Subject: Clamps for our vacuum flange joints

Hello,

We build forelines, gate valves and chambers for chip-making tools. Their large joints use ISO-K flanges, and we need a double claw clamp to hold the two flanges together. Four go on a joint of DN63 to DN160, six on DN200 and DN250. We want one clamp for all of these and would take about 20,000 a year.

The flanges follow ISO 1609. Their outside diameters are 95, 110, 130, 180, 240 and 290 mm, and each is 12 mm thick. The metal ring between them keeps them 3.9 mm apart. The groove in the back of each flange is 2 mm deep and 5 mm wide, and starts 2.5 mm in from the rim.

The pipes are already in place, so the clamp has to go on from the side without being taken apart. Please let it open at least 5 mm wider than the closed flange pair. Our fitters have room for one ordinary 200 mm spanner, and should not have to push it with more than 100 N.

Valves hang on some joints, so each clamp must pull with at least 6 kN at the flanges. We bake the joints at 150 °C, and 4 kN must be left after that.

Space is tight. On a closed joint the clamp may take up 80 mm along the pipe and stand 20 mm out from the flange rim. Fitters carry dozens of them, so 140 g each is the limit.

The clamps stay in cleanroom air. They must not rust or shed flakes, and must stand wiping with alcohol and ultrasonic washing.

We are aiming at 6 euros a clamp, delivered.

Kind regards

# The design

## What the flanges fix

Two 12 mm flanges and the 3.9 mm ring make a pair 27.9 mm thick. The grooves take 2 mm off each side, so the lips clamp at a gap of 23.9 mm. To go on from the side with 5 mm to spare, the gap must open to 32.9 mm.

I rate the clamp at 7 kN at the lips, a sixth above the 6 kN asked. The load acts in the groove, but a screw that spans both flanges has to lie outside the rim. With the screw axis just under 8 mm outside the rim, the load sits about 12.6 mm off it. That gives a couple of 7 kN × 12.6 mm = 88 N m which tries to spread the jaws. This couple decides most of the design.

## Carrying the spreading couple

| Choice | Option | Result |
| --- | --- | --- |
| Layout | Two separate claws on a plain M10 bolt | The bolt alone takes 88 N m: 88,200 / 98 mm³ = 900 MPa. Fails |
| | Rigid C-frame with a pressing screw | The screw's point must enter the 5 mm groove. At 4.5 mm diameter it presses with 7,000 / 15.9 = 440 MPa and dents the flange |
| | **Hook bolt sliding in a channelled claw body** | The long overlap carries the couple. Chosen |
| Thread | M8 | In the plain stud, 8,000 / 50.3 = 159 MPa in tension and an estimated 426 MPa in bending: 585 MPa, above the 400 MPa yield of cast duplex. Fails |
| | M12 | Stud +12 g, nut +6 g, shank 2 mm wider +6 g: about 144 g. Too heavy |
| | **M10 × 1.5** | 8,000 / 58 = 138 MPa in tension in the thread. In the plain stud, 8,000 / 78.5 = 102 MPa in tension and an estimated 218 MPa in bending: 320 MPa, below the 400 MPa yield of a cold clamp. Chosen |
| Making the claws | Milled from bar | About 290 g of blocks for 107 g of parts: 63% becomes chips, which works against the 6 euro aim |
| | Forged | Suits the bolt, but not the body's deep, thin-walled channel |
| | **Investment cast** | Forms the channel, lips and curves directly. Chosen |

In the chosen layout the back of the bolt's shank bears on the channel floor near its open tail, and the stud bears in the hole of the end wall. These places are about 32 mm apart, so the side load is 88 / 32 = 2.8 kN at each. With friction of 0.15 they take 2 × 2.8 × 0.15 = 0.8 kN from the pull, so the nut must make about 8 kN.

## Lips that fit six flanges

Each lip is 4.3 mm thick in the middle and stands 2.5 mm proud. In a groove 2 mm deep it lands on the floor, and the claw face stays 0.5 mm off the flange.

The inside of the lip is curved to R45, the groove's outer wall on the 95 mm flange. A straight lip this wide would foul that wall at its ends. Larger flanges have flatter walls and clear it.

Sharp-edged rims fit between 7.73 and 7.93 mm from the screw axis. The hook's root fillet sets the near limit, and the fillet at the foot of the lips sets the far one.

## Claws and roots

In the claws themselves, the bending stress is highest where the root fillets end:

- **Body claw**, 18 wide and 8 thick: 7,000 × 4.3 / (18 × 8² / 6) = 157 MPa.
- **Hook**, 12 wide and 8.5 thick: 7,000 × 3.9 / (12 × 8.5² / 6) = 189 MPa. The full 100 N on a greased nut makes 11.7 kN, and at 7.5 mm thick the hook would then reach 243 × 11.7 / 7 = 406 MPa, above the 400 MPa yield.

The hook keeps the width of the shank, which has to fit the channel, so it is thicker and has a root fillet of R1.2 where the body has R0.8.

## A bolt that slides but does not turn

There is room for only one spanner, so the body has to hold the bolt. The shank is 12 mm wide with flat sides, in a channel 12.4 mm wide. The channel walls are 2.8 mm thick. They slope down toward the tail, where bending is least.

The shank's back lies 0.05 mm off the channel floor, and the 10 mm stud has 0.1 mm all round in its 10.2 mm hole. On a closed joint the bolt can lean by about 0.15 / 32, or 0.3°. The back eases away toward the shoulder so that it bears near the tail and does not bind near the hole.

The first 12.5 mm of the stud is plain. On a closed joint 4.6 mm of that lies in the hole and takes the side load there. The stud flares into the shoulder, and a cast mouth in the end wall makes room for the flare.

## Length and opening

At the widest setting the bolt must span hook, lips, gap, claw, washer and nut: 8.5 + 2.5 + 38 + 2.5 + 8 + 1.6 + 8 = 69.1 mm. The bolt is 70 mm long. The gap therefore opens to 38 mm with the nut fully on. Empty, the jaws close to 17 mm, where the shoulder meets the end wall. The 30.5 mm thread lets the nut follow all the way.

## Materials and processes

Everything is bare stainless steel. Plating would wear off at the thread and shed flakes.

The claw body and hook bolt are cast in duplex 2205, with a yield of at least 400 MPa. The full 100 N on a 200 mm spanner makes 20 N m, and with anti-seize that gives 7 × 20 / 12 = 11.7 kN at the lips. In 304, which yields at 205 MPa, the weakest section would be fully plastic at 1.15 × 7 = 8.05 kN, and spread jaws can drop a hanging valve. Duplex raises that load to 8.05 × 400 / 205 = 15.7 kN. Both castings are solution annealed and quenched, which duplex needs to stay tough and free of rust. It is magnetic, which the brief doesn't rule out.

| Piece | Material | Process | What it asks of the shape |
| --- | --- | --- | --- |
| Claw body | Duplex stainless 2205 | Investment cast, gated on the washer seat; seat and hole cut in one set-up; polished | Rounded inside corners; a channel open at the tail for the die's slide; lead-in cast on the side the drill can't reach |
| Hook bolt | Duplex stainless 2205 | Investment cast with a plain stud, gated on the hook; gate ground off; stud turned and threaded; polished | Draws from a die split on its middle plane; stock on the stud; centre hole in the tip |
| Washer | A2 stainless | Bought, ISO 7092, 10.5 × 18 × 1.6 | Small series, as wide as the body; the normal 20 mm washer would overhang |
| Nut | A2-70 stainless | Bought, DIN 934 M10, 17 across flats | Standard spanner |

## Putting it together

1. Wash the parts and inspect the lips and hook root for pores.
2. Feed the stud along the channel from the tail and out through the end wall, with the lips facing each other.
3. Check that the bolt slides and can't turn.
4. Add the washer, put a trace of vacuum-grade anti-seize on the thread and the nut's underside, and run the nut on.

## Check against the brief

| Target | Verdict |
| --- | --- |
| One clamp for DN63 to 250 | To be tested on all six; fits at nominal sizes, with 0.2 mm of radial freedom |
| Opens 5 mm beyond the pair, stays assembled | Opening met: 38 − 27.9 = 10.1 mm with the nut fully on. Staying assembled: open until the stud has a stop |
| One 200 mm spanner, 100 N | Force met: 16 N m / 0.2 m = 80 N. Ordinary spanner: open, as it can overload a greased clamp |
| 6 kN at the flanges | To be tested; rated at 7 kN |
| 4 kN left after a 150 °C bake | To be tested; 304 would keep an estimated 5.8 kN, and duplex yields later |
| 80 mm along the pipe | Met: 70 mm on a closed joint |
| 20 mm out from the rim | Met: 7.9 + 9.8 to the nut's corners = 17.7 mm |
| 140 g | Met: about 120 g |
| No rust or flakes, washable | Rust and washing: met by bare stainless throughout, with fresh anti-seize after each wash. Particles from thread wear: to be tested |
| 20,000 a year | Met: suits wax dies and casting |
| 6 euros | Not costed; casting and two standard parts serve it, but what duplex adds to the price has to be worked out |

Weak spots, to be cleared before release, the first by the proof test:

- **Strength margin.** At 7 kN the nominal stress is an estimated 320 MPa in the plain stud and 290 MPa at the channel root, below the 400 MPa yield. At the 11.7 kN of a full push on a greased nut these become 533 and 483 MPa, so outer fibres yield and the jaws take a small set. The weakest section becomes fully plastic at an estimated 15.7 kN. All this holds for a cold clamp. At 150 °C duplex keeps about three quarters of its yield, or 300 MPa, so the stud's outer fibres yield at the rating too, and the fully plastic load falls to about 15.7 × 300 / 400 = 11.8 kN. A proof test on a flange pair, up to 11.7 kN and through a bake at 150 °C, comes before release.
- **Torque depends on grease.** The limit is 16 N m dry but 12 N m with anti-seize. At 16 N m a greased nut gives 7 × 16 / 12 = 9.3 kN at the lips. The 12 N m limit goes on the pack, but an ordinary spanner doesn't show torque. On a cold joint the full 100 N stays below the fully plastic load, but a greased nut reaches it at 12 × 15.7 / 7 = 26.9 N m, or about 135 N on the spanner. In a 150 °C bake the full 100 N is already about enough. That spreads the jaws for good, and spread jaws can drop a hanging valve. This stays open: either the stud and channel root must be made stronger within the 140 g, or the buyer must agree to a spanner that slips at 12 N m, which I have yet to ask.
- **Narrow seat.** Sharp-edged rims have only 0.2 mm of radial freedom. The tolerances of the grooves and the cast lips have to be added up against it before the wax dies are made; if they need more, the lips must be thinner on the inside.
- **No opening stop.** The nut can be run right off the stud, and the clamp then comes apart. The stud's tip needs a stop, such as an end upset after assembly, which isn't in the model yet.

design.py (build123d, millimetres) builds the pieces and their assembly, and ends with product, the parts list, where each made piece names the folder of its shop programs. Its other words: bodies: what moves as one, the first standing still; joints: a tree, each at 0 in the pose drawn; stops: copies that meet at the end of a range; followers: pushed along until they touch; order: each copy with the way it comes from, and how far; show: about six seconds of the product at work; stands: false if it is held, hung or bolted down; comes_out: pulls right out; pushed: stays until it is moved on; part_of: the larger machine; yearly: how many are made in a year; spec: the ratings, loads, sizes and flows of such a product.

FILE: design.py
"""ISO-K double claw clamp, DN63 to 250. The bolt runs along y and the claws point to +x."""
from math import cos, radians, sin, tan

from build123d import *


THREAD_D, PITCH = 10, 1.5
ROOT_R = 0.8  # cast inside corners

# Both lips mate with the claw groove of ISO-K flanges (ISO 1609): 2 deep, 2.5 to 7.5 inside the rim
LIP_X, CLAW_X = 10.5, 14.8  # from the axis to the inside and outside of the lips
LIP_H, LIP_R, CLAW_R = 2.5, 0.7, 5
GROOVE_R = 45  # the lips' insides follow the groove's outer wall on the smallest flange
RIM_X = 7.5  # from the axis to the pads that stop against the flanges' rims

# Claw body, from its washer seat
BODY_W, BODY_BACK, BODY_L, BODY_EDGE_R = 18, 9.5, 43, 0.6
CLAW_T = 8
END_WALL = 11.5
WALL_X, WALL_SLOPE = 6.7, 11
GUSSET_L, GUSSET_R = 1.2, 3  # the walls sweep up into the pad
TAIL_ANGLE, TAIL_R = 20, 1.5
BEVEL_X, BEVEL_ANGLE, BEVEL_R = LIP_X, 20, 1
CHANNEL_W, CHANNEL_EDGE_R = 12.4, 0.4
FLOOR_X = 6.8  # behind the axis
HOLE_D, HOLE_CHAMFER = 10.2, 0.3  # guides the stud at every gap
MOUTH_D, MOUTH_L, MOUTH_ANGLE = 11.4, 2, 30  # cast lead-in on the channel's side of the hole

# Hook bolt, from the hook's end face
BOLT_L, BOLT_EDGE_R = 70, 0.4
SHANK_L, SHANK_W, SHANK_X = 27, 12, 6.7
HOOK_T, HOOK_ROOT_R = 8.5, 1.2  # a larger fillet than the other roots, to lower the stress in the narrower hook
PAD_L, RAMP_L, RAMP_R = 2.5, 2.5, 3
NOSE_L, NOSE_R = 3, 5
BACK_X = FLOOR_X - 0.05  # the back lies on the channel's floor while the nut sits square
HEEL_L, HEEL_RISE = 4.5, 3  # the back lifts off the floor toward the end
EASE_L, EASE_RISE = 11, 0.9  # and toward the shoulder, so that it cannot bind near the hole
TIP_CHAMFER = 1
THREAD_L = 30.5  # the rest of the stud is plain, and takes the side load in the hole
BLEND_D, BLEND_R = 11.1, 3  # the stud flares into the shoulder at the mouth's angle
BLEND_L = (BLEND_D - THREAD_D) / 2 / tan(radians(MOUTH_ANGLE))
CENTRE_D, CENTRE_ANGLE = 3, 60  # centre hole in the tip
CENTRE_DEPTH = CENTRE_D / 2 / tan(radians(CENTRE_ANGLE / 2))

# Washer ISO 7092 and nut DIN 934
WASHER_BORE, WASHER_D, WASHER_T = 10.5, 18, 1.6
NUT_AF, NUT_H, NUT_CHAMFER_ANGLE = 17, 8, 30
NUT_CORNER = NUT_AF / 2 / cos(radians(30))

# Setting: the gap between the lips
GAP, GAP_MAX = 19.5, 38  # as it stands; widest with the nut fully on its thread
GAP_CLAMPED, GAP_FITTING = 23.9, 34  # on the groove floors of a closed joint; clear of its rims
NUT_TURN = 12
HOOK_Y = -(CLAW_T + LIP_H + GAP + LIP_H + HOOK_T)
GAP_MIN = GAP + HOOK_Y + SHANK_L + END_WALL
GAP_OFF = GAP + HOOK_Y + BOLT_L - WASHER_T  # the nut leaves the stud
AXIS_Z = max(WASHER_D / 2, NUT_CORNER * sin(radians(60 + NUT_TURN)))
BODY_LIP = [(LIP_X + CLAW_X) / 2, -CLAW_T - LIP_H, AXIS_Z]
HOOK_LIP = [(LIP_X + CLAW_X) / 2, -CLAW_T - LIP_H - GAP, AXIS_Z]

# Rating. The nominal stress, at most 320 MPa in the plain stud, stays below the 400 MPa yield of cold cast duplex 2205, but not below the 300 or so left at 150 °C
CLAMP_FORCE = 7000  # N at the lips
TORQUE = 16  # highest N m, on a dry nut (friction 0.15 or more); with anti-seize (0.10) the limit is 12, for the same force


def corners(sketch, *points):
    return [sketch.vertices().sort_by_distance(point)[0] for point in points]


def sharp_edges(part):
    def is_sharp(edge):
        normals = [face.normal_at(edge @ 0.5) for face in part.faces() if edge in face.edges()]
        return normals[0].get_angle(normals[-1]) > 25
    return part.edges().filter_by(is_sharp)


def round_backed(width, back, front):
    """A section from x = -back, where it is half round, to x = front."""
    with BuildSketch() as section:
        with Locations((width / 2 - back, 0)):
            Circle(width / 2)
            Rectangle(back + front - width / 2, width, align=(Align.MIN, Align.CENTER))
    return section.sketch


def lip_plan(width):
    """A lip as the groove's floor sees it."""
    with BuildSketch() as plan:
        Rectangle(CLAW_X, width, align=(Align.MIN, Align.CENTER))
        with Locations((LIP_X + GROOVE_R, 0)):
            Circle(GROOVE_R, mode=Mode.INTERSECT)
    return plan.sketch


def body_casting():
    """The body before its hole is drilled."""
    back = -BODY_W
    pad = [(RIM_X, -END_WALL + ROOT_R), (RIM_X, -CLAW_T)]
    gusset = (WALL_X, pad[0][1] - GUSSET_L)
    tail = (WALL_X - (BODY_L + gusset[1]) * tan(radians(WALL_SLOPE)), -BODY_L)
    tail_back = (back, -BODY_L + (tail[0] - back) * tan(radians(TAIL_ANGLE)))
    with BuildPart() as body:
        with BuildSketch() as side:
            Polygon((back, 0), tail_back, tail, gusset, *pad, (CLAW_X, -CLAW_T), (CLAW_X, 0), align=None)
            fillet(corners(side, (CLAW_X, 0)), CLAW_R)
            fillet(corners(side, tail), TAIL_R)
            fillet(corners(side, gusset), GUSSET_R)
            fillet(corners(side, *pad), ROOT_R)
        extrude(amount=BODY_W / 2 + 1, both=True)
        with BuildSketch(Plane.XZ.offset(CLAW_T)):
            add(lip_plan(BODY_W + 2))
        extrude(amount=LIP_H)
        fillet(body.edges().sort_by_distance((LIP_X, -CLAW_T, 0))[0], ROOT_R)
        fillet(body.edges().sort_by_distance((CLAW_X, -CLAW_T - LIP_H, 0))[0], LIP_R)
        with BuildSketch(Plane.XZ) as section:  # round back, bevelled claw
            add(round_backed(BODY_W, BODY_BACK, BEVEL_X))
            with Locations((BEVEL_X, 0)):
                Trapezoid(BODY_W, CLAW_X, 90 - BEVEL_ANGLE, rotation=-90, align=(Align.CENTER, Align.MIN))
            fillet(corners(section, (BEVEL_X, BODY_W / 2), (BEVEL_X, -BODY_W / 2)), BEVEL_R)
        extrude(amount=BODY_L, both=True, mode=Mode.INTERSECT)
        fillet(sharp_edges(body.part), BODY_EDGE_R)
        with BuildSketch(Plane.XZ.offset(END_WALL)):  # channel; its floor bears the bolt's back
            add(round_backed(CHANNEL_W, FLOOR_X, RIM_X))
        extrude(amount=BODY_L, mode=Mode.SUBTRACT)
        end_wall = body.faces().sort_by_distance((0, -END_WALL, 0))[0]
        fillet(end_wall.edges().filter_by(Axis.Z, reverse=True), CHANNEL_EDGE_R)
        fillet(sharp_edges(body.part), CHANNEL_EDGE_R)
        with Locations(Plane.ZX.offset(-END_WALL)):
            Cone(MOUTH_D / 2, MOUTH_D / 2 - MOUTH_L * tan(radians(MOUTH_ANGLE)), MOUTH_L, align=(Align.CENTER, Align.CENTER, Align.MIN), mode=Mode.SUBTRACT)
    return body.part


def make_claw_body():
    with BuildPart() as body:
        add(body_casting())
        with Locations(Plane.ZX):
            CounterSinkHole(HOLE_D / 2, HOLE_D / 2 + HOLE_CHAMFER, counter_sink_angle=90)
    return body.part


def hook_shank():
    """The part of the bolt that stays as cast."""
    back = -SHANK_W
    root = (RIM_X, HOOK_T)
    ramp = [(RIM_X, HOOK_T + PAD_L), (SHANK_X, HOOK_T + PAD_L + RAMP_L)]
    nose = (SHANK_X, SHANK_L - NOSE_L)
    with BuildPart() as bar:  # flat sides; a round back that rises at both ends
        with BuildSketch(Plane.XZ.offset(-HEEL_L)):
            add(round_backed(SHANK_W, BACK_X, CLAW_X + 1))
        extrude(amount=HEEL_L + EASE_L - SHANK_L)
        for end, way in zip(bar.faces().filter_by(Axis.Y).sort_by(Axis.Y), (Vector(HEEL_RISE, -HEEL_L), Vector(EASE_RISE, EASE_L))):
            extrude(end, way.length, dir=way.normalized())
    with BuildPart() as shank:
        with BuildSketch() as side:
            Polygon((back, 0), (CLAW_X, 0), (CLAW_X, HOOK_T), root, *ramp, nose, (BACK_X - EASE_RISE, SHANK_L), (back, SHANK_L), align=None)
            fillet(corners(side, (CLAW_X, 0)), CLAW_R)
            fillet(corners(side, root), HOOK_ROOT_R)
            fillet(corners(side, *ramp), RAMP_R)
            fillet(corners(side, nose), NOSE_R)
        extrude(amount=SHANK_W / 2 + 1, both=True)
        with BuildSketch(Plane.XZ.offset(-HOOK_T)):
            add(lip_plan(SHANK_W + 2))
        extrude(amount=-LIP_H)
        fillet(shank.edges().sort_by_distance((LIP_X, HOOK_T, 0))[0], ROOT_R)
        fillet(shank.edges().sort_by_distance((CLAW_X, HOOK_T + LIP_H, 0))[0], LIP_R)
        add(bar.part, mode=Mode.INTERSECT)
        shoulder = shank.faces().sort_by(Axis.Y)[-1]
        fillet(sharp_edges(shank.part) - shoulder.edges(), BOLT_EDGE_R)
    return shank.part


def make_hook_bolt():
    blend, tip = (THREAD_D / 2, SHANK_L + BLEND_L), (THREAD_D / 2, BOLT_L)
    with BuildPart() as bolt:
        add(hook_shank())
        with BuildSketch() as stud:  # M10 x 1.5, 6g
            Polygon((0, SHANK_L), (BLEND_D / 2, SHANK_L), blend, tip, (CENTRE_D / 2, BOLT_L), (0, BOLT_L - CENTRE_DEPTH), align=None)
            fillet(corners(stud, blend), BLEND_R)
            chamfer(corners(stud, tip), TIP_CHAMFER)
        revolve(axis=Axis.Y)
    return bolt.part


def make_washer():
    with BuildPart() as washer:
        Cylinder(WASHER_D / 2, WASHER_T, align=(Align.CENTER, Align.CENTER, Align.MIN))
        Hole(WASHER_BORE / 2)
    return washer.part


def make_nut():
    crest = NUT_AF / 2 + NUT_H / 2 / tan(radians(NUT_CHAMFER_ANGLE))
    with BuildPart() as nut:
        with BuildSketch():
            RegularPolygon(NUT_CORNER, 6)
        extrude(amount=NUT_H)
        with BuildSketch(Plane.XZ):  # bore and both chamfers
            Polygon((THREAD_D / 2, 0), (NUT_AF / 2, 0), (crest, NUT_H / 2), (NUT_AF / 2, NUT_H), (THREAD_D / 2, NUT_H), align=None)
        revolve(axis=Axis.Z, mode=Mode.INTERSECT)
    return nut.part


def nut_angle(gap):
    """How far the nut turns from its setting to give that gap."""
    return (gap - GAP) / PITCH * 360


if __name__ == "__main__":
    assembly = Compound(children=[
        Location((0, 0, AXIS_Z)) * make_claw_body(),  # Claw body-1
        Location((0, HOOK_Y, AXIS_Z)) * make_hook_bolt(),  # Hook bolt-1
        Location((0, 0, AXIS_Z), (-90, 0, 0)) * make_washer(),  # Washer-1
        Location((0, WASHER_T, AXIS_Z), (-90, 0, NUT_TURN)) * make_nut(),  # Nut-1
    ])

product = {
    "name": "ISO-K double claw clamp, DN63 to 250, M10",
    "yearly": 20000,
    "part_of": "ISO-K vacuum flange joint",
    "stands": False,
    "pieces": {
        "Claw body": {"folder": "claw_body", "material": "stainless steel 2205", "finish": "polished stainless steel"},
        "Hook bolt": {"folder": "hook_bolt", "material": "stainless steel 2205", "finish": "polished stainless steel",
                      "threads": [{"male": True, "d": THREAD_D, "pitch": PITCH, "from": [0, BOLT_L, 0], "to": [0, BOLT_L - THREAD_L, 0]}]},
        "Washer": {"bought": "plain washer ISO 7092 M10, 10.5 x 18 x 1.6, A2", "material": "stainless steel 304", "finish": "stainless steel", "grams": 2.1},
        "Nut": {"bought": "hexagon nut DIN 934 M10, 17 across flats, A2-70", "material": "stainless steel 304", "finish": "stainless steel", "grams": 11,
                "threads": [{"male": False, "d": THREAD_D, "pitch": PITCH, "from": [0, 0, 0], "to": [0, 0, NUT_H]}]},
    },
    "bodies": {"bolt": ["Hook bolt-1"], "claw": ["Claw body-1", "Washer-1"], "nut": ["Nut-1"]},  # the washer is loose on the stud
    "joints": [
        {"name": "nut", "type": "screw", "on": "bolt", "moves": "nut", "at": [0, WASHER_T, AXIS_Z], "axis": [0, 1, 0],
         "pitch": PITCH, "range": [nut_angle(GAP_MIN), nut_angle(GAP_OFF)], "comes_out": True},
        {"name": "jaw", "type": "slide", "on": "bolt", "moves": "claw", "at": [0, 0, AXIS_Z], "axis": [0, 1, 0],
         "range": [GAP_MIN - GAP, GAP_OFF - GAP], "comes_out": True},
    ],
    "followers": [{"joint": "jaw", "between": ["Washer-1", "Nut-1"], "pushed": True}],  # the nut closes the jaws from any gap, the hand slides them open
    "stops": [{"joint": "jaw", "at": GAP_MIN - GAP, "between": ["Claw body-1", "Hook bolt-1"]}],
    "order": [
        {"put": ["Claw body-1"]},
        {"put": ["Hook bolt-1"], "from": [0, -1, 0], "travel": 75},
        {"put": ["Washer-1"], "from": [0, 1, 0], "travel": 32},
        {"put": ["Nut-1"], "from": [0, 1, 0], "travel": 30},  # screwed on
    ],
    "show": [
        {"move": {"nut": nut_angle(GAP_FITTING), "jaw": GAP_FITTING - GAP}, "seconds": 2.5},
        {"move": {"nut": nut_angle(GAP_CLAMPED), "jaw": GAP_CLAMPED - GAP}, "seconds": 2},
        {"move": {"nut": 0, "jaw": 0}, "seconds": 1.5},
    ],
    "spec": {
        "size": [None, BOLT_L, None], "grams": 120, "vacuum": [], "wetted": [], "range_c": [-40, 250], "bake_c": 150,
        "work": [{"drive": "nut", "by": "hand", "out": "jaw", "travel": GAP_MAX - GAP_MIN, "newtons": CLAMP_FORCE}],  # the hand works a 200 mm spanner
        "loads": [{"joint": "nut", "newton_metres": TORQUE},
                  {"on": "Claw body-1", "newtons": CLAMP_FORCE, "way": [0, 1, 0], "at": BODY_LIP},
                  {"on": "Hook bolt-1", "newtons": CLAMP_FORCE, "way": [0, -1, 0], "at": HOOK_LIP}],
        "mates": [["Claw body-1", "ISO-K63 claw", BODY_LIP, [0, -1, 0]], ["Hook bolt-1", "ISO-K63 claw", HOOK_LIP, [0, 1, 0]]],
    },
}
